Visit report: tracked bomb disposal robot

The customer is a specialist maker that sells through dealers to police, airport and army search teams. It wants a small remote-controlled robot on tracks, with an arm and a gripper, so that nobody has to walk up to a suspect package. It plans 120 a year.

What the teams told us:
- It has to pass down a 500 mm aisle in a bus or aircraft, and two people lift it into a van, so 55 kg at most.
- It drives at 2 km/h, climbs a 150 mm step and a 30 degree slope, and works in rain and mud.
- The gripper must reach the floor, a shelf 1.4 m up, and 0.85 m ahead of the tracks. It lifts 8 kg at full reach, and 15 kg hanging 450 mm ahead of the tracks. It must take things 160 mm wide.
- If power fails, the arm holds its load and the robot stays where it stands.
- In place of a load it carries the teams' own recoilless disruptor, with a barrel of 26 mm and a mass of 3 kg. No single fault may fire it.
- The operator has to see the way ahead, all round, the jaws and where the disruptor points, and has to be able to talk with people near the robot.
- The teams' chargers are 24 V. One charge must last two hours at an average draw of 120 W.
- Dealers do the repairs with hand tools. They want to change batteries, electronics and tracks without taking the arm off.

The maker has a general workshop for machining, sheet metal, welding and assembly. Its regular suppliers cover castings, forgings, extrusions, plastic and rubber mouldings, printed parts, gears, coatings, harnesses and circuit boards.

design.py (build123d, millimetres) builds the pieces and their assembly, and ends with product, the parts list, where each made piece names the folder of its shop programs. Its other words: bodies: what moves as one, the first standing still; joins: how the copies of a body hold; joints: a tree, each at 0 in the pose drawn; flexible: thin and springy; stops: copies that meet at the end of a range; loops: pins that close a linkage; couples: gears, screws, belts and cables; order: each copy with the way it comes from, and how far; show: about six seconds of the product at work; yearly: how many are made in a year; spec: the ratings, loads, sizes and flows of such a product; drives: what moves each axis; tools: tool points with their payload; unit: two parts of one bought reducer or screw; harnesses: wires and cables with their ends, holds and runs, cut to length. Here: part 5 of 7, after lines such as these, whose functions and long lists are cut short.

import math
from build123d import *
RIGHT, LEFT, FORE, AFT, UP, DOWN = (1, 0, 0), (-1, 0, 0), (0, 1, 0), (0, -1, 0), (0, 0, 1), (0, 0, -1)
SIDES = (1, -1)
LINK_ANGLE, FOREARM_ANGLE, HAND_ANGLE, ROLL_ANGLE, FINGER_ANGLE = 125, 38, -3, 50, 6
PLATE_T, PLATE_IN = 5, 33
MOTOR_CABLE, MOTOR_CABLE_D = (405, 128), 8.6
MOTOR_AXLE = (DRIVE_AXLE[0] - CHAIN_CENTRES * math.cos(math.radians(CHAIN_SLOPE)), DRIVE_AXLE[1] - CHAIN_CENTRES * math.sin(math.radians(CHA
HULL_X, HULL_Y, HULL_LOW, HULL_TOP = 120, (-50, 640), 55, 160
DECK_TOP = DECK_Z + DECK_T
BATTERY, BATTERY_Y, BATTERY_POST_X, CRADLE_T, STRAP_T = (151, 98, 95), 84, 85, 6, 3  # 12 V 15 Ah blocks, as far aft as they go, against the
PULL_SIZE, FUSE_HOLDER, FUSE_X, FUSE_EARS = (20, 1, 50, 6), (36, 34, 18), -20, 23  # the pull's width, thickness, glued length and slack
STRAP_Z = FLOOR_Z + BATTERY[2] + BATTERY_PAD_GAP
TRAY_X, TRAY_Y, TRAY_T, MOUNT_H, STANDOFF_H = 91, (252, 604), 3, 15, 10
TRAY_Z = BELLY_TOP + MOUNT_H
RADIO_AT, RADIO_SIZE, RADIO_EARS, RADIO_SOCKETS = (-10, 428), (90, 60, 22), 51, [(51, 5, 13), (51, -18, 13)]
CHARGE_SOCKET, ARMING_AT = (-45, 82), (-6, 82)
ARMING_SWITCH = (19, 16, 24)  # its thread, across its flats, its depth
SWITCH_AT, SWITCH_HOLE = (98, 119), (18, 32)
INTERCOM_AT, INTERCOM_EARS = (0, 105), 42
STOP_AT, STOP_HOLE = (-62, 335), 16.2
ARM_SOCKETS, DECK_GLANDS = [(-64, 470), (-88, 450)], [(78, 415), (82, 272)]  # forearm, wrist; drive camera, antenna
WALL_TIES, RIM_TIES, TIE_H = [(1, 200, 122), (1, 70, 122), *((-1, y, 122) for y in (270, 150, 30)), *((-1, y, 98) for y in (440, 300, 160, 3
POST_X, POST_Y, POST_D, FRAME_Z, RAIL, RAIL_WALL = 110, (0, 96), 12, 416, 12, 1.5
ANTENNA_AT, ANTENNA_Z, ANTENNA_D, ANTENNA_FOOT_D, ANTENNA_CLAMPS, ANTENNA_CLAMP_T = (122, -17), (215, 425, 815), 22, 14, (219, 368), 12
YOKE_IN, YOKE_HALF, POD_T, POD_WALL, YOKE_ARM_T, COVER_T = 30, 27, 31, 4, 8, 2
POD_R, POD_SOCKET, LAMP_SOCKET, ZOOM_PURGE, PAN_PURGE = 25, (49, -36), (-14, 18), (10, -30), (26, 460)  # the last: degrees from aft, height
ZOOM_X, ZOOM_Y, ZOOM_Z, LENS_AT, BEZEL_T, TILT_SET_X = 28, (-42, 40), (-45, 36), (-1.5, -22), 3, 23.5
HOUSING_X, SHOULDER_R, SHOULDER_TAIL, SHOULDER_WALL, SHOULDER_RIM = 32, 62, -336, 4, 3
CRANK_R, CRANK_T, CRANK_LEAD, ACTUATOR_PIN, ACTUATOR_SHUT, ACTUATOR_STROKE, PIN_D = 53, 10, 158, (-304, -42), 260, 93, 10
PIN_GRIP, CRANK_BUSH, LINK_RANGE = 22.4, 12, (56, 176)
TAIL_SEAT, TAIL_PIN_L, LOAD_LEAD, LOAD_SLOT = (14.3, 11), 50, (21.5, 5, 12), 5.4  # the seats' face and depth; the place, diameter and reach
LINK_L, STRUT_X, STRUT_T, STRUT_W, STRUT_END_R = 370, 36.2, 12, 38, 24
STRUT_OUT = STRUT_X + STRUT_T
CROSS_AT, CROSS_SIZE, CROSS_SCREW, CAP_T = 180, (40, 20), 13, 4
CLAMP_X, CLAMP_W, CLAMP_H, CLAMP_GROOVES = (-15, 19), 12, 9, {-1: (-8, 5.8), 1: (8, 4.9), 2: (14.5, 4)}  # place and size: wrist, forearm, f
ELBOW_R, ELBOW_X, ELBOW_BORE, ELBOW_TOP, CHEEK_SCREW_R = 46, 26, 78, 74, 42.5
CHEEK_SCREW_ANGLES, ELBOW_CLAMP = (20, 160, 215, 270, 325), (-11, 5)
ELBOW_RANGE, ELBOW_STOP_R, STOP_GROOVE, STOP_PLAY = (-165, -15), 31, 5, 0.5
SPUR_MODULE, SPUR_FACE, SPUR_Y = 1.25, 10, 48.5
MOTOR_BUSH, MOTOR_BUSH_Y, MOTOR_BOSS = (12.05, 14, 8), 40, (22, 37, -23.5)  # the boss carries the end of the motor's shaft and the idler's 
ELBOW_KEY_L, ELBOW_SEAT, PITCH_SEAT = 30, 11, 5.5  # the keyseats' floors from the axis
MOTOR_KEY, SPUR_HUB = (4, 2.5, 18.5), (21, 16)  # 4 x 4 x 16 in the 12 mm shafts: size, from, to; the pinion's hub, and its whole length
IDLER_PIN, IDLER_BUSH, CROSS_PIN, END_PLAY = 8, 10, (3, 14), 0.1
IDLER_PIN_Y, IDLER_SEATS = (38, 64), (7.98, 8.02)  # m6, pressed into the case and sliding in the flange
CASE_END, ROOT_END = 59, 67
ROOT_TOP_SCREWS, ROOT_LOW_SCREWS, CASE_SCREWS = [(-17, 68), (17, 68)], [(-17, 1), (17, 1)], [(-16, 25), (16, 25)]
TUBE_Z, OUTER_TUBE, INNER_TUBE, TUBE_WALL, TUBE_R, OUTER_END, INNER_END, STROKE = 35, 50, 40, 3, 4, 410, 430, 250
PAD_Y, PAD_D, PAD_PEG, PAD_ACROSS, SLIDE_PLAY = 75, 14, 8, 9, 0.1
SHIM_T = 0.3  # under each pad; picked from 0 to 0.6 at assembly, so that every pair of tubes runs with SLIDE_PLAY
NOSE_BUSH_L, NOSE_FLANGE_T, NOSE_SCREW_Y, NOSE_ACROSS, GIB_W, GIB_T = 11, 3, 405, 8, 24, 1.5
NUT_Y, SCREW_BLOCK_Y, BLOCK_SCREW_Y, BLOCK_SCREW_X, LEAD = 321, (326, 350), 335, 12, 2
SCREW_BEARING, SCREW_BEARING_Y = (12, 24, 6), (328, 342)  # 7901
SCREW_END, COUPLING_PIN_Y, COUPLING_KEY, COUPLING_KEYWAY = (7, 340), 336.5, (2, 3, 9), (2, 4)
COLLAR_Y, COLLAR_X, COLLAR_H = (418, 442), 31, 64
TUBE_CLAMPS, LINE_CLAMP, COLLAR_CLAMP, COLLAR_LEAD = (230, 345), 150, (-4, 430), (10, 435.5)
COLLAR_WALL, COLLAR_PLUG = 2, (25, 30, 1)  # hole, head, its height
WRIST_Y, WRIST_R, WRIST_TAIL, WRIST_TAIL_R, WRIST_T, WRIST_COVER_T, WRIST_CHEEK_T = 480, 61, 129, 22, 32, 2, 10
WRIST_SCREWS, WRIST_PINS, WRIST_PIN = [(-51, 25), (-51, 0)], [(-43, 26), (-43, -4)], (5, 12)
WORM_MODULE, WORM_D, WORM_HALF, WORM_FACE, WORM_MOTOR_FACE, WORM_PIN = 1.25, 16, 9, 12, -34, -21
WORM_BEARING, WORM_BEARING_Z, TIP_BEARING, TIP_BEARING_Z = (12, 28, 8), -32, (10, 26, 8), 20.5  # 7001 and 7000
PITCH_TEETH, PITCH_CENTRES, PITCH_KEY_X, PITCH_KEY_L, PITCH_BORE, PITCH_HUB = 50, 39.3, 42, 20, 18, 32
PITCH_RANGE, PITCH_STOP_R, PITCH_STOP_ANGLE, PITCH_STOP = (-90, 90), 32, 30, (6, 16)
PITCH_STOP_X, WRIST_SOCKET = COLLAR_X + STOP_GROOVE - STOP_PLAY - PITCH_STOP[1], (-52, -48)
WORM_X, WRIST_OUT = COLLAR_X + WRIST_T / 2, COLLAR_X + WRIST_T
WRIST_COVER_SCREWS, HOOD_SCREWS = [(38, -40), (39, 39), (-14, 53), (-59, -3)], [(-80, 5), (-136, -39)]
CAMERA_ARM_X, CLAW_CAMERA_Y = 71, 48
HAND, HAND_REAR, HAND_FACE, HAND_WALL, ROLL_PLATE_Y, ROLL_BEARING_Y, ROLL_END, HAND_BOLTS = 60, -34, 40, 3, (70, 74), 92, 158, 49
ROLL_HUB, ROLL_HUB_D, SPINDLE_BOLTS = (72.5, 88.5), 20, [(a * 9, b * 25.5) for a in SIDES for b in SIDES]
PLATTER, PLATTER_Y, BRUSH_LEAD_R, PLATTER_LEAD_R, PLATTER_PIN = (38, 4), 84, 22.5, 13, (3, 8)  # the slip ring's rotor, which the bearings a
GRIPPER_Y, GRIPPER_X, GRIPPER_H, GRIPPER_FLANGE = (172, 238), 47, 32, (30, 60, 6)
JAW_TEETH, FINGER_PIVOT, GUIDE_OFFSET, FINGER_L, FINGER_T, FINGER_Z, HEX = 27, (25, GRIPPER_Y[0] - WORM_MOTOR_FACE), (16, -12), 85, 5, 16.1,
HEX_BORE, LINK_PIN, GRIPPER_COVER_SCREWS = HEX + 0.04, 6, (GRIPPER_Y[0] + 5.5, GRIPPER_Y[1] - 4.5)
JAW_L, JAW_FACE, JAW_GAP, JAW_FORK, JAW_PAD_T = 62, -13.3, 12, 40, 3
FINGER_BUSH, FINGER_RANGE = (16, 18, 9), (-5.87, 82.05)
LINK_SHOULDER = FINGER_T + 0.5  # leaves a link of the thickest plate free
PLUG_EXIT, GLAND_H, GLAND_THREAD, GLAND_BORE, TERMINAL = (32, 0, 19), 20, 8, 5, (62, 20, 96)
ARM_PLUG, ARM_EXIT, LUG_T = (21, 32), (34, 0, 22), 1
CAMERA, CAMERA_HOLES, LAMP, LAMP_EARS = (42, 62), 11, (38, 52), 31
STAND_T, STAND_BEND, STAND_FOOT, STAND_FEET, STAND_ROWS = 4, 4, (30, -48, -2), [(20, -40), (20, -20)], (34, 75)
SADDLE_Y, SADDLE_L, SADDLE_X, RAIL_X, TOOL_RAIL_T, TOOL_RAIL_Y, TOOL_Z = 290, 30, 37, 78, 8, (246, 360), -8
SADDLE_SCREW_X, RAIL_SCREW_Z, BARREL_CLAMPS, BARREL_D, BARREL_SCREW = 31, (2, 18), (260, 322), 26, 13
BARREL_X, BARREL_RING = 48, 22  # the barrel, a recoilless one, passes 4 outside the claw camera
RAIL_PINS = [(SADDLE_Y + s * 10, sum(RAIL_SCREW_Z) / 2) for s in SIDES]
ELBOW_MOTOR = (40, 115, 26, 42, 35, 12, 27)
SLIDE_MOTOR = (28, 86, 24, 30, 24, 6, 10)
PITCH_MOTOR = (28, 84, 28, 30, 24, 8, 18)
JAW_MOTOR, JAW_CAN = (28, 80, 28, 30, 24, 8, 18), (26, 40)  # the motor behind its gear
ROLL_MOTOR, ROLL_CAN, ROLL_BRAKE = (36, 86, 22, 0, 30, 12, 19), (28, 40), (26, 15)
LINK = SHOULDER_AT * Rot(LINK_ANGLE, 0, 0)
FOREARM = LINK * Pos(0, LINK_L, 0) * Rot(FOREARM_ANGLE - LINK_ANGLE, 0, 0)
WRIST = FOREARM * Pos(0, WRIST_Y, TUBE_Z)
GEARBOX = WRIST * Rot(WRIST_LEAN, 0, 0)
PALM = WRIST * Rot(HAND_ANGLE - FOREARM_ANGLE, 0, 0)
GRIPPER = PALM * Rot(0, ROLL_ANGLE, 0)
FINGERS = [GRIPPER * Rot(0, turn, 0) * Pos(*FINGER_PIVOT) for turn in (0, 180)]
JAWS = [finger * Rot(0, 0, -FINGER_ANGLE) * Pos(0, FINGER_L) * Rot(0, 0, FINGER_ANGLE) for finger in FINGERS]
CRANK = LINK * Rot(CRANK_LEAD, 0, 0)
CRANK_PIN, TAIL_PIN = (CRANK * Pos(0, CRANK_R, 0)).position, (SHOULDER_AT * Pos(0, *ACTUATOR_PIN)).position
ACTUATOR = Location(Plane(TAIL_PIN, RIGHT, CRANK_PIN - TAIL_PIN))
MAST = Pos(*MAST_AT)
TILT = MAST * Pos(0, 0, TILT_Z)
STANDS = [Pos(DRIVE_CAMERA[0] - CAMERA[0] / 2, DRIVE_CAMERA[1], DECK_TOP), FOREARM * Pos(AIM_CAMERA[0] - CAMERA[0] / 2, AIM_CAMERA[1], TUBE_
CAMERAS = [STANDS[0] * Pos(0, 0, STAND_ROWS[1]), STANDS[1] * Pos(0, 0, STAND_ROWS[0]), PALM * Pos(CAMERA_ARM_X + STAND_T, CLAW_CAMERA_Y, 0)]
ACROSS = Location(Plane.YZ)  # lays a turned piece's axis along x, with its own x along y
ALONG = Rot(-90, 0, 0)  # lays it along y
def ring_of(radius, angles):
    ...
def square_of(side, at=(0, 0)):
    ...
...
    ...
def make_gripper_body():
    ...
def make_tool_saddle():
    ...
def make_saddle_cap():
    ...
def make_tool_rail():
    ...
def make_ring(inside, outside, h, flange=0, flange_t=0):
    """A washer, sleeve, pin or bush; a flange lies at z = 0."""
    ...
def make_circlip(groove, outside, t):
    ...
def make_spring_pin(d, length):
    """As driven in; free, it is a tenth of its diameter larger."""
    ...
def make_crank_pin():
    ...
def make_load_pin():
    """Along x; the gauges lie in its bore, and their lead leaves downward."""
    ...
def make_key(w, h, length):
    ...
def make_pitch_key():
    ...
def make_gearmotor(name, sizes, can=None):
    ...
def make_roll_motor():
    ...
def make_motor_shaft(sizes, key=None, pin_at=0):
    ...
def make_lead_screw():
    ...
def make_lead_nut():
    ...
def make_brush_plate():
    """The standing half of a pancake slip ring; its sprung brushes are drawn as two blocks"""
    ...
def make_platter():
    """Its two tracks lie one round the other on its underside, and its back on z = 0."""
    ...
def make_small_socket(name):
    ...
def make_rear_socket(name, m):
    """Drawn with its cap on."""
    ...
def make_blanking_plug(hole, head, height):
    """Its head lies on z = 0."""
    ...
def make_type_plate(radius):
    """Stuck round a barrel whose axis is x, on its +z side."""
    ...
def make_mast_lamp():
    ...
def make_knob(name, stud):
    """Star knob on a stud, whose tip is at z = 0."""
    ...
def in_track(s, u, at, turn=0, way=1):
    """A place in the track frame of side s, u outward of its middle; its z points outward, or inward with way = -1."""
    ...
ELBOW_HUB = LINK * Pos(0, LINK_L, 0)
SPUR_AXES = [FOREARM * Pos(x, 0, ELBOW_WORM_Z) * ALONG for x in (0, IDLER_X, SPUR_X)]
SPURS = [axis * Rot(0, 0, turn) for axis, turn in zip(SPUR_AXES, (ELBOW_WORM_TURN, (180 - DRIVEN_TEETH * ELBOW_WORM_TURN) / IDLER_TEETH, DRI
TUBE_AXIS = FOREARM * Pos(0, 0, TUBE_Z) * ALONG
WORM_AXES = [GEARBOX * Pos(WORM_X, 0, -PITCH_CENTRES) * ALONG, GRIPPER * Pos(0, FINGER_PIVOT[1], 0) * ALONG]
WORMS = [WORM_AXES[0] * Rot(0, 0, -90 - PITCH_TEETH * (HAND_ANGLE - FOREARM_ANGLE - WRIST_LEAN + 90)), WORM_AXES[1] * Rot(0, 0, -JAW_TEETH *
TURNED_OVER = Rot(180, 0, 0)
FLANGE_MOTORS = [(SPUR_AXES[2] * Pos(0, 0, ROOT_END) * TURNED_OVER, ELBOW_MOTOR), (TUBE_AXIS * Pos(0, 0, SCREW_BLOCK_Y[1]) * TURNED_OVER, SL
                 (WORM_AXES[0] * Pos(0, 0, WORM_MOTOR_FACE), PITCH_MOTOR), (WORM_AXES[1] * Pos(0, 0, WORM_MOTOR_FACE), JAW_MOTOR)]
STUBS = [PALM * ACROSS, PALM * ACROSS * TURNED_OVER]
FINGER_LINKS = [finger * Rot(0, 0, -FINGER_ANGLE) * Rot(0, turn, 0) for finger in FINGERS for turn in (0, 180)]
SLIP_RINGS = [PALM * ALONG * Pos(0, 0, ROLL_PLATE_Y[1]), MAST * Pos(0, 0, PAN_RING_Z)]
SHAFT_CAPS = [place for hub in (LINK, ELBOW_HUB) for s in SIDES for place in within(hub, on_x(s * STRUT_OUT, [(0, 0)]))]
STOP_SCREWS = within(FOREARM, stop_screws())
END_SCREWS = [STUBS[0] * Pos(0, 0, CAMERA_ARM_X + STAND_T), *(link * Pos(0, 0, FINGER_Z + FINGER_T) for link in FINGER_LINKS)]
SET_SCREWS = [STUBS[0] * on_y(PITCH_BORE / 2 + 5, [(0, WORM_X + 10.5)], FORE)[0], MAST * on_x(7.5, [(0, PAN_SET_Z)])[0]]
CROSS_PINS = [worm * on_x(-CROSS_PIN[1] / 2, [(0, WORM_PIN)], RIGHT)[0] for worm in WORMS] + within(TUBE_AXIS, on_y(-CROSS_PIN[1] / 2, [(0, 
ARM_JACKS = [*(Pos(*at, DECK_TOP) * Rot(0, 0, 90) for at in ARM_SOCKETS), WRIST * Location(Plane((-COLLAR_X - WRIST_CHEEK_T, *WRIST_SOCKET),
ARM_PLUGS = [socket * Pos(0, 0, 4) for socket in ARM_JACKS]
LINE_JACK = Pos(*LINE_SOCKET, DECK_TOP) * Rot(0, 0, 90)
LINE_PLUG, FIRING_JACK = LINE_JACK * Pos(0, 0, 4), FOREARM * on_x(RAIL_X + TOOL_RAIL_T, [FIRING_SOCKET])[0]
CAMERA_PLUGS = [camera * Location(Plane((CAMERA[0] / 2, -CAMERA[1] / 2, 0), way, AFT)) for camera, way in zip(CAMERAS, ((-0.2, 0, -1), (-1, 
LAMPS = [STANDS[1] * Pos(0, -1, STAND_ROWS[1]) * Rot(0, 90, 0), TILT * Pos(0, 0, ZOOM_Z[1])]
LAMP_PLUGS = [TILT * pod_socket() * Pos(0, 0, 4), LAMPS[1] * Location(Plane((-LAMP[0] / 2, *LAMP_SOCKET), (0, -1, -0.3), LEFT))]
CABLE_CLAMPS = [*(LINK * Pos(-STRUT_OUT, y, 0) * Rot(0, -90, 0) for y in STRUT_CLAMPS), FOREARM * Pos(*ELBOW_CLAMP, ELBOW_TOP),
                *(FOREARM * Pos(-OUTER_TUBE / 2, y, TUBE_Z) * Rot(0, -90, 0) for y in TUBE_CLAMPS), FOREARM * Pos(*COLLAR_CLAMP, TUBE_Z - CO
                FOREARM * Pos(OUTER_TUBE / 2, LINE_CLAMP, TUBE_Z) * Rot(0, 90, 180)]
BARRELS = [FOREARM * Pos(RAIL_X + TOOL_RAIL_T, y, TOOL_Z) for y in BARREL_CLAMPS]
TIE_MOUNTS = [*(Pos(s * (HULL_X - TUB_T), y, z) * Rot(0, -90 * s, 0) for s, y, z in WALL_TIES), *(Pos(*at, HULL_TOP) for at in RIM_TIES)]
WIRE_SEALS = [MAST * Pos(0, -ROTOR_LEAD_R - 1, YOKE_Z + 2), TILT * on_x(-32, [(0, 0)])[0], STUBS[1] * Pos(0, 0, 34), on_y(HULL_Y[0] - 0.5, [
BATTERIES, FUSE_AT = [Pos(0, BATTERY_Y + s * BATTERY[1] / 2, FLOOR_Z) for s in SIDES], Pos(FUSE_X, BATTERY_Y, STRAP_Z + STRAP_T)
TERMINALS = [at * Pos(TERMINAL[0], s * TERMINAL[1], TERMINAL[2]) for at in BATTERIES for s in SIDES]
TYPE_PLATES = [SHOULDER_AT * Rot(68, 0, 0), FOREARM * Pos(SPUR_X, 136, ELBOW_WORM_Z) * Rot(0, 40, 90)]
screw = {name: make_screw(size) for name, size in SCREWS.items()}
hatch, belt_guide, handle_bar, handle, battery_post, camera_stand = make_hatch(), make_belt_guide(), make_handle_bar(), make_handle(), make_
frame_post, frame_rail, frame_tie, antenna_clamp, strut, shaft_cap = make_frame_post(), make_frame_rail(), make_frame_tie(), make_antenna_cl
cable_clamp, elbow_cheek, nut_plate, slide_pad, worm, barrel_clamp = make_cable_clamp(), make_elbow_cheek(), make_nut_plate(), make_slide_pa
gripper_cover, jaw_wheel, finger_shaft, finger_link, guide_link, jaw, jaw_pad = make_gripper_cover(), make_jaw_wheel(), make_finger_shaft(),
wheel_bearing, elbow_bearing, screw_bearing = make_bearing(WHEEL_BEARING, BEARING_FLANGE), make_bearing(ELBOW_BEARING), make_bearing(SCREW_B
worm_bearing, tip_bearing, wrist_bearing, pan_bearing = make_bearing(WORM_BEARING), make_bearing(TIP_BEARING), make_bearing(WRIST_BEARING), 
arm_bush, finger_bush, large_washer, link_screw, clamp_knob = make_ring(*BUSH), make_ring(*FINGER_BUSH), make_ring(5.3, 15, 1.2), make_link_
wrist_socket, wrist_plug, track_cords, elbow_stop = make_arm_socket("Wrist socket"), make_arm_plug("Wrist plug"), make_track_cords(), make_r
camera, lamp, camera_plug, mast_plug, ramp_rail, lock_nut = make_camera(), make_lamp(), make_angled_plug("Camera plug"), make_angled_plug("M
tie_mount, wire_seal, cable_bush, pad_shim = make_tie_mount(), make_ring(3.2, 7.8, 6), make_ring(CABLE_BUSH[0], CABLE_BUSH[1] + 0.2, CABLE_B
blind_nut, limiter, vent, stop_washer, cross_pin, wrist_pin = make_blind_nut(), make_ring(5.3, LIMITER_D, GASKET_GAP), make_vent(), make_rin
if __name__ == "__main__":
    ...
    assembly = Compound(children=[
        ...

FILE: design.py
        Pos(TAIL_PIN) * make_load_pin(),  # Tail pin-1
        Pos(CRANK_PIN) * ACROSS * Pos(0, 0, -PIN_GRIP / 2) * make_crank_pin(),  # Crank pin-1
        Pos(CRANK_PIN) * ACROSS * Pos(0, 0, PIN_GRIP / 2) * make_circlip(9.6, 13.2, 1),  # Pin circlip-1
        CRANK * make_crank(),  # Crank-1
        Pos(CRANK_PIN) * ACROSS * Pos(0, 0, -CRANK_T / 2) * make_ring(PIN_D + 0.03, CRANK_BUSH, CRANK_T),  # Crank bush-1
        LINK * ACROSS * make_shoulder_shaft(),  # Shoulder shaft-1
        *[LINK * Pos(s * (STRUT_X + STRUT_T / 2), 0, 0) * strut for s in SIDES],  # Strut
        *[ELBOW_HUB * on_x(s * (HOUSING_X - STOP_GROOVE + STOP_PLAY), [(-ELBOW_STOP_R, 0)])[0] * elbow_stop for s in SIDES],  # Elbow stop
        TYPE_PLATES[0] * make_type_plate(SHOULDER_R),  # Type plate-1
        TYPE_PLATES[1] * make_type_plate((ELBOW_MOTOR[0] - 1) / 2),  # Rating plate-1
        LINK * Pos(0, CROSS_AT, 0) * make_cross_piece(),  # Cross piece-1
        *[LINK * at * screw["Cross screw"] for s in SIDES for at in on_x(s * STRUT_OUT, [(CROSS_AT + k * CROSS_SCREW, 0) for k in SIDES])],  # Cross screw
        *[at * shaft_cap for at in SHAFT_CAPS],  # Shaft cap
        *[at * Pos(0, 0, CAP_T) * screw["Cap screw"] for at in SHAFT_CAPS],  # Cap screw
        *[at * cable_clamp for at in CABLE_CLAMPS],  # Cable clamp
        *[at * Pos(0, 0, CLAMP_H) * screw["Clamp screw"] for at in CABLE_CLAMPS[:3] + CABLE_CLAMPS[5:6]],  # Clamp screw
        *[at * Pos(0, 0, CLAMP_H) * screw["Tube clamp screw"] for at in CABLE_CLAMPS[3:5] + CABLE_CLAMPS[6:]],  # Tube clamp screw

        ELBOW_HUB * ACROSS * make_elbow_shaft(),  # Elbow shaft-1
        ELBOW_HUB * ACROSS * Pos(ELBOW_SEAT, 0, 0) * make_key(8, 7, ELBOW_KEY_L),  # Elbow key-1
        ELBOW_HUB * ACROSS * make_elbow_wheel(),  # Elbow wheel-1
        FOREARM * make_elbow_housing(),  # Elbow housing-1
        *[FOREARM * ACROSS * Rot(0, turn, 0) * elbow_cheek for turn in (0, 180)],  # Elbow cheek
        *[FOREARM * at * screw["Cheek screw"] for s in SIDES for at in on_x(s * HOUSING_X, ring_of(CHEEK_SCREW_R, CHEEK_SCREW_ANGLES))],  # Cheek screw
        SPURS[0] * make_elbow_worm(),  # Elbow worm-1
        *[SPUR_AXES[0] * Pos(0, 0, z) * elbow_bearing[0] for z in (-34, 24)],  # Elbow bearing inner
        *[SPUR_AXES[0] * Pos(0, 0, z) * elbow_bearing[1] for z in (-34, 24)],  # Elbow bearing outer
        SPURS[0] * Pos(0, 0, SPUR_Y) * make_driven_gear(),  # Driven gear-1
        SPURS[2] * Pos(0, 0, SPUR_Y) * make_spur_gear(),  # Spur gear-1
        SPURS[1] * Pos(0, 0, SPUR_Y) * make_idler_gear(),  # Idler gear-1
        SPURS[1] * Pos(0, 0, SPUR_Y) * make_ring(IDLER_PIN + 0.05, IDLER_BUSH, SPUR_FACE),  # Idler bush-1
        SPUR_AXES[1] * Pos(0, 0, IDLER_PIN_Y[0]) * make_ring(0, IDLER_PIN, IDLER_PIN_Y[1] - IDLER_PIN_Y[0]),  # Idler pin-1
        FOREARM * make_gear_case(),  # Gear case-1
        SPUR_AXES[2] * Pos(0, 0, MOTOR_BUSH_Y) * make_ring(*MOTOR_BUSH),  # Motor bush-1
        *[FOREARM * at * screw["Case screw"] for at in on_y(CASE_END - 5.2, CASE_SCREWS, FORE)],  # Case screw
        FOREARM * make_root_flange(),  # Root flange-1
        *[FOREARM * at * screw["Upper root screw"] for at in on_y(ROOT_END, ROOT_TOP_SCREWS, FORE)],  # Upper root screw
        *[FOREARM * at * screw["Lower root screw"] for at in on_y(ROOT_END, ROOT_LOW_SCREWS, FORE)],  # Lower root screw
        FLANGE_MOTORS[0][0] * make_gearmotor("Elbow motor", ELBOW_MOTOR),  # Elbow motor-1
        SPURS[2] * Pos(0, 0, ROOT_END) * TURNED_OVER * make_motor_shaft(ELBOW_MOTOR, MOTOR_KEY),  # Elbow motor shaft-1
        *[face * at * screw["Motor screw"] for face, sizes in FLANGE_MOTORS for at in on_z(-3, square_of(sizes[4]), DOWN)],  # Motor screw

        FOREARM * make_outer_tube(),  # Outer tube-1
        FOREARM * make_inner_tube(),  # Inner tube-1
        *[FOREARM * at * pad_shim for at in slide_pads()],  # Pad shim
        *[FOREARM * at * Pos(0, 0, SHIM_T) * slide_pad for at in slide_pads()],  # Slide pad
        FOREARM * make_nose_bush(),  # Nose bush-1
        FOREARM * make_gib(),  # Gib-1
        *[FOREARM * at * screw["Gib screw"] for at in gib_screws(INNER_TUBE + SLIDE_PLAY + 2 * (GIB_T + 5))],  # Gib screw
        *[at * stop_washer for at in STOP_SCREWS],  # Stop washer
        *[at * Pos(0, 0, 0.5) * screw["Stop screw"] for at in STOP_SCREWS],  # Stop screw
        *[at * large_washer for at in END_SCREWS],  # Large washer
        *[at * Pos(0, 0, 1.2) * screw["End screw"] for at in END_SCREWS],  # End screw
        TUBE_AXIS * make_stalk(),  # Stalk-1
        TUBE_AXIS * make_lead_nut(),  # Lead nut-1
        TUBE_AXIS * make_lead_screw(),  # Lead screw-1
        FOREARM * make_screw_block(),  # Screw block-1
        *[FOREARM * at * screw["Block screw"] for at in block_screws(INNER_TUBE - 0.2)],  # Block screw
        *[TUBE_AXIS * Pos(0, 0, y) * screw_bearing[0] for y in SCREW_BEARING_Y],  # Screw bearing inner
        *[TUBE_AXIS * Pos(0, 0, y) * screw_bearing[1] for y in SCREW_BEARING_Y],  # Screw bearing outer
        TUBE_AXIS * make_coupling(),  # Coupling-1
        TUBE_AXIS * make_screw_spacer(),  # Screw spacer-1
        *[at * screw["Shaft set screw"] for at in SET_SCREWS],  # Shaft set screw
        *[at * cross_pin for at in CROSS_PINS],  # Cross pin
        FLANGE_MOTORS[1][0] * make_gearmotor("Telescope motor", SLIDE_MOTOR),  # Telescope motor-1
        FLANGE_MOTORS[1][0] * make_motor_shaft(SLIDE_MOTOR, COUPLING_KEY),  # Telescope motor shaft-1
        FOREARM * make_wrist_collar(),  # Wrist collar-1
        TUBE_AXIS * Pos(0, 0, COLLAR_Y[1]) * make_blanking_plug(*COLLAR_PLUG),  # Collar plug-1

        GEARBOX * make_pitch_housing(),  # Pitch housing-1
        WRIST * make_wrist_cheek(),  # Wrist cheek-1
        *[WRIST * at * wrist_pin for at in on_x(COLLAR_X - WRIST_PIN[1] / 2, WRIST_PINS)],  # Wrist pin
        *[WRIST * at * screw["Wrist screw"] for s in SIDES for at in on_x(s * (COLLAR_X + WRIST_CHEEK_T), WRIST_SCREWS)],  # Wrist screw
        GEARBOX * make_pitch_hood(),  # Pitch hood-1
        GEARBOX * Pos(WRIST_OUT, 0, 0) * make_pitch_cover(),  # Pitch cover-1
        *[GEARBOX * at * screw["Pitch cover screw"] for at in on_x(WRIST_OUT + WRIST_COVER_T, WRIST_COVER_SCREWS)],  # Pitch cover screw
        *[GEARBOX * at * screw["Hood screw"] for at in on_x(WRIST_OUT + WRIST_COVER_T, HOOD_SCREWS)],  # Hood screw
        FLANGE_MOTORS[2][0] * make_gearmotor("Pitch motor", PITCH_MOTOR),  # Pitch motor-1
        WORMS[0] * Pos(0, 0, WORM_MOTOR_FACE) * make_motor_shaft(PITCH_MOTOR, pin_at=WORM_PIN - WORM_MOTOR_FACE),  # Pitch motor shaft-1
        *[at * worm for at in WORMS],  # Worm
        *[axis * Pos(0, 0, WORM_BEARING_Z) * worm_bearing[0] for axis in WORM_AXES],  # Worm bearing inner
        *[axis * Pos(0, 0, WORM_BEARING_Z) * worm_bearing[1] for axis in WORM_AXES],  # Worm bearing outer
        *[axis * Pos(0, 0, TIP_BEARING_Z) * tip_bearing[0] for axis in WORM_AXES],  # Tip bearing inner
        *[axis * Pos(0, 0, TIP_BEARING_Z) * tip_bearing[1] for axis in WORM_AXES],  # Tip bearing outer
        *[at * Pos(0, 0, COLLAR_X) * wrist_bearing[0] for at in STUBS],  # Wrist bearing inner
        *[at * Pos(0, 0, COLLAR_X) * wrist_bearing[1] for at in STUBS],  # Wrist bearing outer
        STUBS[0] * make_pitch_shaft(),  # Pitch shaft-1
        STUBS[1] * make_pitch_stub(),  # Pitch stub-1
        *[stub * at * screw["Stub screw"] for stub in STUBS for at in on_z(HAND / 2 - 0.1, stub_screws())],  # Stub screw
        STUBS[0] * Pos(0, 0, WORM_X) * make_pitch_wheel(),  # Pitch wheel-1
        STUBS[0] * Pos(PITCH_SEAT, 0, PITCH_KEY_X) * make_pitch_key(),  # Pitch key-1
        STUBS[0] * Pos(0, 0, WRIST_OUT + WRIST_COVER_T) * make_ring(15, 24, CAMERA_ARM_X - WRIST_OUT - WRIST_COVER_T),  # Pitch seal-1
        PALM * Pos(CAMERA_ARM_X, 0, 0) * make_camera_arm(),  # Camera arm-1

        PALM * make_wrist_body(),  # Wrist body-1
        PALM * on_x(PITCH_STOP_X, ring_of(PITCH_STOP_R, [PITCH_STOP_ANGLE]))[0] * make_spring_pin(*PITCH_STOP),  # Pitch stop-1
        PALM * make_roll_plate(),  # Roll plate-1
        PALM * make_roll_housing(),  # Roll housing-1
        *[PALM * at * screw["Hand screw"] for at in on_y(ROLL_PLATE_Y[1] + 8, square_of(HAND_BOLTS), FORE)],  # Hand screw
        PALM * ALONG * Pos(0, 0, ROLL_PLATE_Y[0]) * make_roll_motor(),  # Roll motor-1
        GRIPPER * ALONG * Pos(0, 0, ROLL_PLATE_Y[0]) * make_motor_shaft(ROLL_MOTOR, MOTOR_KEY),  # Roll motor shaft-1
        *[PALM * at * screw["Roll motor screw"] for at in on_y(ROLL_PLATE_Y[1] - 0.1, ring_of(ROLL_MOTOR[4] / 2, range(45, 360, 90)), FORE)],  # Roll motor screw

        GRIPPER * ALONG * make_roll_spindle(),  # Roll spindle-1
        SLIP_RINGS[0] * make_brush_plate(),  # Roll slip ring-1
        GRIPPER * ALONG * Pos(0, 0, PLATTER_Y) * make_platter(),  # Roll slip ring rotor-1
        GRIPPER * ALONG * Pos(0, PLATTER_LEAD_R, PLATTER_Y - 2.5) * make_spring_pin(*PLATTER_PIN),  # Rotor pin-1
        GRIPPER * ALONG * Pos(0, 0, ROLL_BEARING_Y - 1.75) * make_circlip(37.5, 44, 1.75),  # Circlip-1
        *[GRIPPER * at * screw["Spindle screw"] for at in on_y(GRIPPER_Y[0] + GRIPPER_FLANGE[2], SPINDLE_BOLTS, FORE)],  # Spindle screw
        GRIPPER * make_gripper_body(),  # Gripper body-1
        FLANGE_MOTORS[3][0] * make_gearmotor("Jaw motor", JAW_MOTOR, JAW_CAN),  # Jaw motor-1
        WORMS[1] * Pos(0, 0, WORM_MOTOR_FACE) * make_motor_shaft(JAW_MOTOR, pin_at=WORM_PIN - WORM_MOTOR_FACE),  # Jaw motor shaft-1
        *[GRIPPER * Rot(0, turn, 0) * Pos(GRIPPER_X, 0, 0) * gripper_cover for turn in (0, 180)],  # Gripper cover
        *[GRIPPER * at * screw["Gripper cover screw"] for s in SIDES for at in on_x(s * (GRIPPER_X + COVER_T), [(y, 0) for y in GRIPPER_COVER_SCREWS])],  # Gripper cover screw
        *[at * Rot(0, 0, turn) * jaw_wheel for at, turn in zip(FINGER_LINKS[::2], (180, 240))],  # Jaw wheel
        *[at * finger_shaft for at in FINGER_LINKS[::2]],  # Finger shaft
        *[at * Pos(0, 0, GRIPPER_H / 2 - FINGER_BUSH[2]) * finger_bush for at in FINGER_LINKS],  # Finger bush
        *[at * finger_link for at in FINGER_LINKS],  # Finger link
        *[finger * Pos(*GUIDE_OFFSET, s * (FINGER_Z + FINGER_T / 2)) * Rot(0, 0, -FINGER_ANGLE) * guide_link for finger in FINGERS for s in SIDES],  # Guide link
        *[at * jaw for at in JAWS],  # Jaw
        *[at * Pos(JAW_FACE, 0, 0) * jaw_pad for at in JAWS],  # Jaw pad
        *[pivot * on_z(s * (GRIPPER_H / 2 + LINK_SHOULDER), [(0, 0)], (0, 0, s))[0] * link_screw
          for finger, tip in zip(FINGERS, JAWS) for s in SIDES for pivot in (finger * Pos(*GUIDE_OFFSET), tip, tip * Pos(*GUIDE_OFFSET))],  # Link screw

        *[at * camera_stand for at in STANDS],  # Camera stand
        *[stand * at * screw["Stand screw"] for stand in STANDS for at in on_z(STAND_T, STAND_FEET)],  # Stand screw
        *[at * camera for at in CAMERAS],  # Camera
        *[place * at * screw["Camera screw"] for place in CAMERAS for at in on_x(-STAND_T, [(s * CAMERA_HOLES, 0) for s in SIDES])],  # Camera screw
        *[at * camera_plug for at in CAMERA_PLUGS + LAMP_PLUGS],  # Camera plug
        LAMPS[0] * lamp,  # Lamp-1
        LAMPS[1] * make_mast_lamp(),  # Mast lamp-1
        TILT * pod_socket() * make_small_socket("Pod socket"),  # Pod socket-1
        *[at * screw["Purge screw"] for at in (MAST * pan_purge(), TILT * on_y(ZOOM_Y[0], [ZOOM_PURGE], AFT)[0])],  # Purge screw
        *[at * Pos(0, s * LAMP_EARS, 3) * screw["Lamp screw"] for at in LAMPS for s in SIDES],  # Lamp screw
        FOREARM * Pos(0, SADDLE_Y, 0) * make_tool_saddle(),  # Tool saddle-1
        FOREARM * Pos(0, SADDLE_Y, TUBE_Z + OUTER_TUBE / 2) * make_saddle_cap(),  # Saddle cap-1
        *[FOREARM * Pos(s * SADDLE_SCREW_X, SADDLE_Y, TUBE_Z + OUTER_TUBE / 2 + 6) * screw["Saddle screw"] for s in SIDES],  # Saddle screw
        FOREARM * on_x(-OUTER_TUBE / 2, [(SADDLE_Y, TUBE_Z + 3)])[0] * make_knob("Saddle knob", 30),  # Saddle knob-1
        FOREARM * Pos(RAIL_X, 0, 0) * make_tool_rail(),  # Tool rail-1
        FIRING_JACK * make_rear_socket("Firing socket", 20),  # Firing socket-1
        *[FOREARM * at * wrist_pin for at in on_x(RAIL_X - WRIST_PIN[1] / 2, RAIL_PINS)],  # Wrist pin
        *[at * barrel_clamp for at in BARRELS],  # Barrel clamp
        *[place * at * screw["Rail screw"] for place in BARRELS for at in on_x(-TOOL_RAIL_T, [(0, s * BARREL_SCREW) for s in SIDES])],  # Rail screw
        *[FOREARM * at * screw["Rail screw"] for at in on_x(RAIL_X + TOOL_RAIL_T, [(SADDLE_Y, z) for z in RAIL_SCREW_Z])],  # Rail screw
        *[at * on_x(BARREL_X + BARREL_D / 2 - 1, [(0, 0)])[0] * clamp_knob for at in BARRELS],  # Clamp knob
    ])


# ---------------------------------------------------------------- wiring

PINS = {  # the nets of each plug, from pin 1 on
    "battery": ["GND", "BAT"],
    "switch": ["BAT", "+24V"],
    "stop": ["AUX", "STOP"],
    "right track": ["BRAKE+", "BRAKE-", "RIGHT_A", "RIGHT_B"],
    "left track": ["BRAKE+", "BRAKE-", "LEFT_A", "LEFT_B"],
    "actuator": ["AREF", "LIFT_POT", "GND", "LIFT_A", "LIFT_B"],
    "load pin": ["AREF", "GAUGE+", "GAUGE-", "GND"],
    "rear": ["KEYED", "TOOL", "GND", "CHARGE"],
    "firing": ["TOOL+", "TOOL-"],
    "supply": ["VARM", "GND", "AUX", "KEYED"],
    "link": ["AREF", "GND", "VOLTS", "LIFT_POT", "LIFT_IS", "LEFT_IS", "RIGHT_IS", "RIGHT_INA", "RIGHT_INB", "LEFT_INA", "ENABLE", "RELEASE", "STOP", "LOAD", "LEFT_INB", "LIFT_INA", "LIFT_INB", "GND", "SOFT", "VM_SENSE", "STOP_SENSE", "GND"],
    "forearm": ["ELBOW_A", "ELBOW_B", "+5V", "GND", "ELBOW_QA", "ELBOW_QB", "CAM+", "GND", "CAM+", "LAMP-", "AIM_VIDEO", "GND"],
    "wrist": ["ROLL_A", "ROLL_B", "JAW_A", "JAW_B", "PITCH_A", "PITCH_B", "+5V", "GND", "PITCH_QA", "PITCH_QB", "SLIDE_A", "SLIDE_B", "HOLD+", "HOLD-", "SLIDE_QA", "SLIDE_QB", "CAM+", "GND", "CLAW_VIDEO", "GND"],
    "mast": ["PAN_A", "PAN_B", "TILT_A", "TILT_B", "CAM+", "GND", "LAMP-", "ZOOM_VIDEO", "GND"],
    "radio": ["+12V", "GND", "TX", "RX", "ZOOM_VIDEO", "CLAW_VIDEO", "AIM_VIDEO", "DRIVE_VIDEO", "SPEAKER+", "SPEAKER-", "MIC", "GND"],
    "drive camera": ["CAM+", "GND", "DRIVE_VIDEO"],
    "intercom": ["SPEAKER+", "SPEAKER-", "MIC", "GND"],
}
LAMP_PINS = {"CAM+": 1, "LAMP-": 3}  # of the M12 sockets on the tilt pod and the mast lamp
POWER, CONTROL = "Power board-1", "Control board-1"
GAUGES = [  # by how a net's name begins or ends: wire, and amps without end
    (("BAT", "+24V", "MIDDLE"), "AWG12 silicone red", 30), (("RIGHT_A", "RIGHT_B", "LEFT_A", "LEFT_B"), "AWG14 silicone red", 10), (("LIFT_A", "LIFT_B", "CHARGE"), "AWG18 red", 5),
    (("VARM",), "AWG16 red", 8), (("AUX", "TOOL", "KEYED"), "AWG20 orange", 2), (("BRAKE",), "AWG16 silicone blue", 0.4), (("STOP",), "AWG22 blue", 0.8), (("ELBOW_A", "ELBOW_B"), "AWG20 PTFE red", 4.2),
    (("_A",), "AWG24 PTFE red", 2.2), (("_B",), "AWG24 PTFE blue", 2.2),
    (("+12V", "CAM+", "LAMP-"), "AWG26 PTFE orange", 0.7), (("GND",), "AWG26 PTFE black", 0.7), (("VIDEO",), "AWG26 PTFE yellow", 0.02), (("",), "AWG26 PTFE white", 0.05),
]


def point(frame, x=0, y=0, z=0):
    return [round(v, 5) for v in (frame * Pos(x, y, z)).position]


def way(frame, direction=UP):
    return [round(v, 8) for v in ((frame * Pos(*direction)).position - frame.position).normalized()]


def end(copy, by, at, out, frame=Pos(), **words):
    return {"on": copy, "by": by, "at": point(frame, *at), "out": way(frame, out), **words}


def lugs(copy, at, out, frame, after):
    """The wires are threaded bare through their holes, and soldered on while the unit still lies open."""
    return end(copy, "solder", at, out, frame, pitch=1.5, after=after)


def plug_end(copy, plug, place, pins):
    return end(copy, f"M12 {pins}", PLUG_EXIT, RIGHT, place, drawn=plug, fitted_in_place=True)


def arm_plug(k, name, n, pins):
    return end(f"{name} socket-{n}", f"M17 {pins}", ARM_EXIT, RIGHT, ARM_PLUGS[k], drawn=f"{name} plug-{n}", amps=5)


def arm_leads(k, copy):
    """A deck socket is wired and potted on the bench."""
    return end(copy, "lead", (0, 0, -GLAND_THREAD), DOWN, ARM_JACKS[k])


def terminal(k):
    return end(f"Battery-{k // 2 + 1}", "ring M5", (0, 0, 0), LEFT, TERMINALS[k], row=UP)


def socket(board, ref, **words):
    return {"board": board, "ref": ref, **words}


def in_clamp(n, groove):
    x, size = CLAMP_GROOVES[groove]
    return {"by": f"Cable clamp-{n}", "at": point(CABLE_CLAMPS[n - 1], x, 0, size / 2), "along": way(CABLE_CLAMPS[n - 1], FORE)}


def in_gland(n):
    return {"by": f"Gland-{n}", "at": [*DECK_GLANDS[n - 1], DECK_TOP + 12], "along": UP}


def in_seal(copy, place):
    return {"by": copy, "at": point(place, z=3), "along": way(place)}


def tied(bundle, *mounts):
    return {f"t{n}": {"tie": f"Tie mount-{n}", "at": point(TIE_MOUNTS[n - 1], z=TIE_H + bundle / 2), "along": FORE} for n in mounts}


def led(frame, *points):
    return [point(frame, *p) for p in points]


def sleeved(*via):
    return {"via": list(via), "cover": "sleeve"}


def wire(net, start, finish, like=None):
    return [net, start, finish, *next(rest for marks, *rest in GAUGES if (like or net).startswith(marks) or (like or net).endswith(marks))]


def wires(plug, ground=None, **ends):
    """From the end named a, whose pins are those of the plug, to pins 1, 2, ... of each other end; a ground wire is as thick as the net it returns."""
    made = [wire(PINS[plug][pin - 1], f"a.{pin}", f"{name}.{k}", ground if PINS[plug][pin - 1] == "GND" else None) for name, pins in ends.items() for k, pin in enumerate(pins, 1)]
    return [[net, a, b, size.rsplit(" ", 1)[0] + " black" if net == "GND" else size, amps] for net, a, b, size, amps in made]


def cable(kind, d, plug, start="a", amps=(0.5,) * 9, colours=("white", "brown", "green", "yellow", "grey", "pink", "blue", "red", "black")):
    return [{"kind": kind, "d": d, "from": start, "to": "b", "cores": [[net, str(k), str(k), *core] for k, (net, *core) in enumerate(zip(PINS[plug], colours, amps), 1)]}]


def video(net, pin, to, to_pin):
    """A 75 ohm line from the end named a; its screen takes the next pin at both ends."""
    return [{"kind": "micro coax", "d": 1.4, "from": "a", "to": to, "cores": [[name, str(pin + k), str(to_pin + k), colour, 0.02] for k, (name, colour) in enumerate(((net, "white"), ("GND", "black")))]}]


def straight(plug):
    """Pin for pin from a to b; the last two are the video line."""
    pin = len(PINS[plug]) - 1
    return {"wires": wires(plug, b=range(1, pin)), "cables": video(PINS[plug][pin - 1], pin, "b", pin)}


def track_harness(k):
    side, s = ("right", "left")[k], SIDES[k]
    return {"name": f"{side.capitalize()} track motor", "after": "Strap screw-1",
            "ends": {"a": socket(POWER, f"J{4 + k}", fitted_in_place=True, keyed="each lead reaches only its own side"), "jacket": {"by": "strip", "at": [s * (HULL_X - 20), *MOTOR_CABLE], "along": RIGHT},
                     "b": end(f"Track motor-{k + 1}", "lead", (-214, 0, 32), LEFT, in_track(s, -PLATE_IN, MOTOR_AXLE))},
            "holds": {"gland": {"by": f"Motor gland-{k + 1}", "at": [s * (HULL_X + 12), *MOTOR_CABLE], "along": RIGHT}},
            "runs": [["a", 160, [s * 52, 364, 132], [s * 24, 378, 140], [s * 34, 406, 136], [s * 70, 408, 130], "jacket", 32, "gland", 100, [s * 166, 418, 131], "b"]],
            "wires": wires(f"{side} track", jacket=range(1, 5)),
            "cables": cable("4x0.75 cable", MOTOR_CABLE_D, f"{side} track", "jacket", (0.4, 0.4, 10, 10), ("white", "brown", "red 2.5 mm2", "black 2.5 mm2"))}


def up_the_arm(n, groove, lengths):
    """The way of both arm harnesses: from the deck round the shoulder, up the left strut, round the elbow and along the outer tube."""
    x, out = ARM_SOCKETS[n - 1][0], 12 * (n - 1)
    return {f"c{k}": in_clamp(k, groove) for k in range(1, 6)}, [
        "a", lengths[0], [x - 6, 550, 196], [x - 8, 595, 215], [-66 - out, 585, 265], "c1", lengths[1], "c2",
        lengths[2], *led(FOREARM, (-66, -30 - out, -25), (-55, -85 - out, 15), (-28, -65 - out, 70)), "c3",
        lengths[3], *led(FOREARM, (-2 - out, 58, 80), (-8 - out, 130, 68), (-27, 195, 60 - out)), "c4",
        lengths[4], *led(FOREARM, (-41, SADDLE_Y, TUBE_Z + 2 + 11 * groove)), "c5"]


FOREARM_HOLDS, FOREARM_RUN = up_the_arm(1, 1, (235, 183, 298, 240, 122))
WRIST_HOLDS, WRIST_RUN = up_the_arm(2, -1, (265, 183, 325, 250, 122))
RADIO = Pos(*RADIO_AT, TRAY_Z + TRAY_T)
ROLL_AXIS = GRIPPER * ALONG
FIRING_CABLE = cable("2x0.25 screened PTFE robot cable", 4.1, "firing", amps=(2.2, 2.2))

# Rails   BAT   two 12 V 15 Ah blocks in series, fuse 40 A between them; the charger's 5 A come through a Schottky diode and a fuse of 7.5 A, and its socket is dead
#         VM    24 V, 30 A, behind the main switch and the stop relay, which closes once a resistor has charged it; the stop button and the controller each drop the relay and set the brakes
#         VARM  24 V, 10 A, from VM to the control board
#         AUX   24 V, 3 A, behind the main switch; the control board makes 12 V 3 A and 5 V of it
# Loads   track motors, 10 A each   BTN8982 bridges, each fused 15 A, J4 and J5 of the power board             "Right track motor", "Left track motor"
#         their brakes, 0.7 A       from AUX through the stop button, and the controller's switch              the same
#         actuator, 5 A             BTN8982 bridge, fused 7.5 A, J6; its potentiometer goes to the controller  "Actuator"
#         elbow motor, 4.2 A        BTN8982 bridge, fused 5 A, J3 of the control board, with encoder           "Forearm feed", "Forearm", with aiming camera and lamp
#         telescope and pitch       DRV8871, held to 2.1 and 2.4 A, J4, with their encoders                    "Wrist feed", "Wrist cable", "Wrist", with the claw camera
#         roll and jaws             DRV8871, held to 1 and 1.5 A, J4; the jaws through a slip ring             the same, "Jaws"
#         roll brake, 0.05 A        from VARM through a resettable fuse, and the controller's switch           the same
#         pan and tilt              DRV8871, held to 0.25 A, J5; tilt, camera and lamp through a slip ring     "Mast feed", "Mast cable", "Mast", "Head"
#         stop button               J3 of the power board; the controller reads it and VM                      "Stop"
#         load pin                  the actuator's tail pin, J10 of the power board, with its amplifier        "Load pin"
#         firing output, 2.2 A      VM, fuse 3 A, arming key, 10 ohm, two relays, J10 of the control board     "Rear sockets", "Arm supply", "Firing feed", "Firing line"
# A shot takes the key, the arming controller and the main controller together; until it is armed, the igniter's leads are shorted and bled to ground.
# Elbow, telescope and pitch are homed against their stops at low current; they lock themselves, and their counts are kept in FRAM as they change. Roll, jaws, pan and tilt are driven by sight.
# From the load pin, the joints' places and the tilt sensor the controller works out, at rest too, the moment about the front road wheels on the slope as it is.
# Over 75 % of what tips the robot, the tracks only creep, on ramps of 0.02 g; over 95 %, they stand, and the arm only moves inward.
# With more than 7 kg in the hand, neither the telescope nor any joint takes the load further than 850 ahead of the tracks; picked up beyond, it only comes inward.
# The leads to the boards let the belly plate come down 110 mm, where their plugs can be pulled.
HARNESSES = [
    {"name": "Battery", "after": "Fuse screw-1", "ends": {"a": socket(POWER, "J1"), "minus": terminal(3), "plus": terminal(0)},
     "holds": {"strap": {"by": "tape", "on": "Battery strap-1", "at": [-65, BATTERY_Y, STRAP_Z + STRAP_T + 2.4], "along": FORE}, "fork": {"at": [-84, 177, 138], "along": FORE}},
     "runs": [sleeved("a", 205, [-50, 290, 134], [-24, 262, 138], [-48, 218, 136], "fork"), ["fork", 110, [-84, 142, 160], "strap", 165, [-45, 27, 164], "minus"], ["fork", 160, [-78, 156, 161], "plus"]],
     "wires": wires("battery", "BAT", minus=[1], plus=[2])},
    *({"name": name, "after": "Fuse screw-1", "ends": {"a": end("Fuse holder-1", "lead", (FUSE_HOLDER[0] / 2, s * 11, FUSE_HOLDER[2] / 2), RIGHT, FUSE_AT), "b": terminal(k)},
       "runs": [["a", 62, "b"]], "wires": [wire("MIDDLE", "a.1", "b.1")]} for name, k, s in (("Front fuse lead", 1, 1), ("Rear fuse lead", 2, -1))),
    {"name": "Main switch", "after": "Mount screw-5",
     "ends": {"a": socket(POWER, "J2", keyed="a socket, where the battery's is a plug"), "b": end("Main switch-1", "lead", (SWITCH_AT[0], HULL_Y[0] + 26, SWITCH_AT[1]), FORE)},
     "holds": tied(9.2, 1, 2), "runs": [["a", 195, [60, 312, 134], [88, 306, 140], [102, 258, 130], "t1", 132, "t2", 97, "b"]], "wires": wires("switch", b=(1, 2))},
    {"name": "Rear sockets", "after": "Mount screw-5",
     "ends": {"a": socket(POWER, "J7"), "charge": end("Charge socket-1", "solder", (CHARGE_SOCKET[0], HULL_Y[0] + 12, CHARGE_SOCKET[1]), FORE, pitch=5, row=UP),
              "key": end("Arming switch-1", "solder", (ARMING_AT[0] - ARMING_SWITCH[1] / 2, HULL_Y[0] + ARMING_SWITCH[2] - 3, ARMING_AT[1]), LEFT, pitch=5, row=UP)},
     "holds": tied(5.2, 3, 4, 5),
     "runs": [sleeved("a", 165, [-84, 346, 122], [-100, 352, 138], [-108, 314, 134], "t3", 122, "t4", 122, "t5"), ["t5", 135, [-100, -12, 110], [-66, -22, 92], "charge"],
              {"via": ["t5", 165, [-100, -12, 118], [-56, -22, 106], "key"], "cover": "twisted"}], "wires": wires("rear", "CHARGE", charge=[4, 3], key=[2, 1])},
    track_harness(0), track_harness(1),
    {"name": "Arm supply", "after": "Radio screw-1", "ends": {"a": socket(POWER, "J8"), "b": socket(CONTROL, "J1")},
     "runs": [["a", 135, [-38, 390, 114], [-36, 455, 114], "b"]], "wires": wires("supply", "VARM", b=range(1, 5))},
    {"name": "Link", "after": "Radio screw-1", "ends": {"a": socket(POWER, "J9"), "b": socket(CONTROL, "J2")},
     "runs": [["a", 135, [36, 388, 110], [40, 460, 110], "b"]], "wires": wires("link", b=range(1, 23))},
    {"name": "Radio", "after": "Radio screw-1", "ends": {"a": socket(CONTROL, "J6"), "b": end("Radio-1", "JST PHD 2x6", RADIO_SOCKETS[0], RIGHT, RADIO, row=FORE)},
     "runs": [["a", 100, [74, 486, 108], [70, 452, 92], "b"]], "wires": wires("radio", b=range(1, 13))},
    {"name": "Intercom", "after": "Mount screw-5", "ends": {"a": socket(CONTROL, "J8", fitted_in_place=True), "b": end("Intercom-1", "lead", (INTERCOM_AT[0], HULL_Y[1], INTERCOM_AT[1]), AFT)},
     "runs": [["a", 160, [20, 562, 128], [12, 584, 148], [2, 606, 118], "b"]], "wires": wires("intercom", b=range(1, 5))},
    {"name": "Stop", "after": "Stop button nut-1", "ends": {"a": socket(POWER, "J3"), "b": end("Stop button-1", "solder", (*STOP_AT, DECK_TOP - 28), DOWN, pitch=6, row=FORE)},
     "runs": [["a", 175, [-68, 304, 124], [-24, 308, 126], [-22, 334, 116], [-52, 336, 114], "b"]], "wires": [wire(net, f"a.{k}", f"b.{k}", "STOP") for k, net in enumerate(PINS["stop"], 1)]},
    {"name": "Actuator", "after": "Foot screw-1", "ends": {"a": socket(POWER, "J6"), "b": end("Actuator-1", "lead", (0, 52, 8), DOWN, ACTUATOR)},
     "runs": [["a", 185, [40, 296, 136], [34, 258, 136], [4, 258, 128], [0, 296, 120], "b"]], "wires": wires("actuator", b=range(1, 6))},
    {"name": "Load pin", "after": "Foot screw-1", "ends": {"a": socket(POWER, "J10", fitted_in_place=True), "b": end("Tail pin-1", "lead", (LOAD_LEAD[0], 0, -LOAD_LEAD[2]), DOWN, Pos(TAIL_PIN))},
     "runs": [["a", 215, [-4, 330, 122], [2, 366, 134], [18, 340, 146], [21, 304, 150], "b"]], "cables": cable("4x0.08 screened cable", 3.8, "load pin", amps=(0.02,) * 4)},
    {"name": "Antenna", "after": "Gland-2", "ends": {"a": end("Radio-1", "SMA", RADIO_SOCKETS[1], RIGHT, RADIO, fitted_in_place=True), "b": end("Antenna-1", "SMA", (*ANTENNA_AT, ANTENNA_Z[0]), DOWN, after="Antenna set screw-3")},
     "holds": {"gland": in_gland(2), **tied(5, 10, 11)},
     "runs": [["a", 285, [92, 392, 104], [76, 346, 140], [30, 330, 126], [40, 284, 120], "gland", 175, [90, 240, 218], "t10", 115, [120.5, POST_Y[1], 167], "t11", 79, "b"]],
     "cables": [{"kind": "coax", "d": 5, "from": "a", "to": "b"}]},
    {"name": "Drive camera", "after": "Camera plug-1", "ends": {"a": socket(CONTROL, "J7", fitted_in_place=True), "b": plug_end("Camera-1", "Camera plug-1", CAMERA_PLUGS[0], 4)},
     "holds": {"gland": in_gland(1)}, "runs": [["a", 260, [56, 520, 142], [20, 480, 138], [44, 436, 122], "gland", 210, [76, 448, 222], [80, 510, 176], "b"]], "cables": cable("3x0.25 screened cable", 5, "drive camera")},
    {"name": "Forearm feed", "after": "Forearm socket-1", "ends": {"a": socket(CONTROL, "J3", fitted_in_place=True), "b": arm_leads(0, "Forearm socket-1")},
     "runs": [sleeved("a", 215, [-36, 560, 136], [-6, 520, 136], [-36, 480, 124], "b")], **straight("forearm")},
    {"name": "Wrist feed", "after": "Forearm socket-1", "ends": {"a": socket(CONTROL, "J4", fitted_in_place=True), "b": arm_leads(1, "Wrist socket-1")},
     "runs": [sleeved("a", 215, [-62, 532, 134], [-36, 496, 116], [-56, 446, 114], [-82, 444, 130], "b")], **straight("wrist")},
    {"name": "Firing feed", "after": "Forearm socket-1", "ends": {"a": socket(CONTROL, "J10", fitted_in_place=True), "b": end("Line socket-1", "lead", (0, 0, -7), DOWN, LINE_JACK)},
     "runs": [["a", 235, [60, 520, 130], [24, 464, 112], [-20, 420, 112], "b"]], "cables": FIRING_CABLE},
    {"name": "Firing line", "after": "Camera plug-1",
     "ends": {"a": {**plug_end("Line socket-1", "Line plug-1", LINE_PLUG, 4), "keyed": "the only one with B coding"}, "b": end("Firing socket-1", "lead", (0, 0, -12), DOWN, FIRING_JACK)},
     "holds": {f"c{k}": in_clamp(k, 2) for k in (1, 2, 3, 7)},
     "runs": [["a", 265, [-50, 545, 188], [-60, 584, 214], [-59, 572, 258], "c1", 181, "c2", 280, *led(FOREARM, (-58, -26, -25), (-46, -76, 15), (-16, -60, 70)), "c3",
               160, *led(FOREARM, (12, 60, 82), (26, 105, 66)), "c7", 120, *led(FOREARM, (32, 200, 30)), "b"]], "cables": FIRING_CABLE},
    {"name": "Forearm", "after": "Camera plug-1",
     "ends": {"a": arm_plug(0, "Forearm", 1, 12), "motor": end("Elbow motor-1", "lead", (0, 0, -ELBOW_MOTOR[1]), DOWN, FLANGE_MOTORS[0][0]),
              "camera": plug_end("Camera-2", "Camera plug-2", CAMERA_PLUGS[1], 4), "lamp": end("Lamp-1", "lead", (0, -LAMP[1] / 2, 12), AFT, LAMPS[0])},
     "holds": FOREARM_HOLDS,
     "runs": [sleeved(*FOREARM_RUN), sleeved("c4", 108, *led(FOREARM, (-42, 254, 48), (-60, 238, 50), (-57, 210, 48)), "motor"), sleeved("c5", 110, *led(FOREARM, (-40, 375, 62), (-48, 366, 92)), "camera"),
              sleeved("c5", 165, *led(FOREARM, (-32, 372, 66), (-30, 345, 110), (-12, 355, 135)), "lamp")],
     "wires": wires("forearm", motor=range(1, 7), camera=(7, 8), lamp=(9, 10)), "cables": video("AIM_VIDEO", 11, "camera", 3)},
    {"name": "Wrist cable", "after": "Camera plug-1", "ends": {"a": arm_plug(1, "Wrist", 1, 20), "b": arm_plug(2, "Wrist", 2, 20)}, "holds": WRIST_HOLDS,
     "runs": [sleeved(*WRIST_RUN, 355, *led(FOREARM, (-52, 372, 10), (-95, 335, -30), (-105, 315, -95), (-80, 375, -105)), "b")], **straight("wrist")},
    {"name": "Wrist", "after": "Camera plug-3",
     "ends": {"a": end("Wrist socket-2", "solder", (0, 0, -GLAND_THREAD), DOWN, ARM_JACKS[2], pitch=0.6), "roll": {**lugs("Roll motor-1", (-ROLL_CAN[0] / 2 - 0.8, -20, 0), FORE, PALM, "Roll motor screw-1"), "row": way(PALM)},
              "ring": end("Roll slip ring-1", "lead", (-BRUSH_LEAD_R, 0, 0), DOWN, SLIP_RINGS[0]), "pitch": lugs("Pitch motor-1", (0, 0, -PITCH_MOTOR[1]), DOWN, FLANGE_MOTORS[2][0], "Wrist screw-1"),
              "slide": {**lugs("Telescope motor-1", (4, SCREW_BLOCK_Y[1] + SLIDE_MOTOR[1] + 1, TUBE_Z), DOWN, FOREARM, "Wrist screw-3"), "row": RIGHT}, "camera": plug_end("Camera-3", "Camera plug-3", CAMERA_PLUGS[2], 4)},
     "holds": {"c6": in_clamp(6, 1), "hand": in_seal("Wrist seal-1", WIRE_SEALS[2])},
     "runs": [sleeved("a", 34, "c6"), sleeved("a", 165, *led(FOREARM, (-20, 420, -15), (-26, 406, -8), (-44, 406, 8), (-58, 432, 24), (-64, 464, 32), (-54, 479, 35)), "hand"),
              ["hand", 50, *led(PALM, (-18, 2, 8), (-16, -2, 4)), "roll"], ["hand", 105, *led(PALM, (-17, 12, -6), (-15, 30, -15), (-22, 52, -8)), "ring"],
              sleeved("c6", 155, *led(FOREARM, (35, 410, -14), (54, 370, -12)), *led(GEARBOX, (52, -124, -58)), "pitch"),
              sleeved("c6", 92, *led(FOREARM, (14, 422, -4), (18, 432, -9), (COLLAR_LEAD[0], COLLAR_LEAD[1], 10)), "slide"),
              sleeved("c6", 222, *led(WRIST, (30, -56, -62), (70, -50, -110), (92, -40, -75)), "camera")],
     "wires": wires("wrist", roll=(1, 2, 13, 14), ring=(3, 4), pitch=range(5, 11), slide=(11, 12, 7, 8, 15, 16), camera=(17, 18)), "cables": video("CLAW_VIDEO", 19, "camera", 3)},
    {"name": "Jaws", "after": "Roll slip ring rotor-1",  # a turn of slack round the motor lets the gripper be drawn out far enough to unsolder it
     "ends": {"a": end("Roll slip ring rotor-1", "lead", (-PLATTER_LEAD_R, 0, PLATTER_Y), UP, ROLL_AXIS),
              "b": {**lugs("Jaw motor-1", (-JAW_CAN[0] / 2 - 0.8, 0, 118), DOWN, ROLL_AXIS, "Motor screw-13"), "row": way(ROLL_AXIS, FORE)}},
     "runs": [["a", 115, *led(ROLL_AXIS, *((*at, 95 + 2 * k) for k, at in enumerate(ring_of(14.5, range(225, 540, 45))))), "b"]], "wires": [wire(net, f"a.{k}", f"b.{k}") for k, net in enumerate(("JAW_A", "JAW_B"), 1)]},
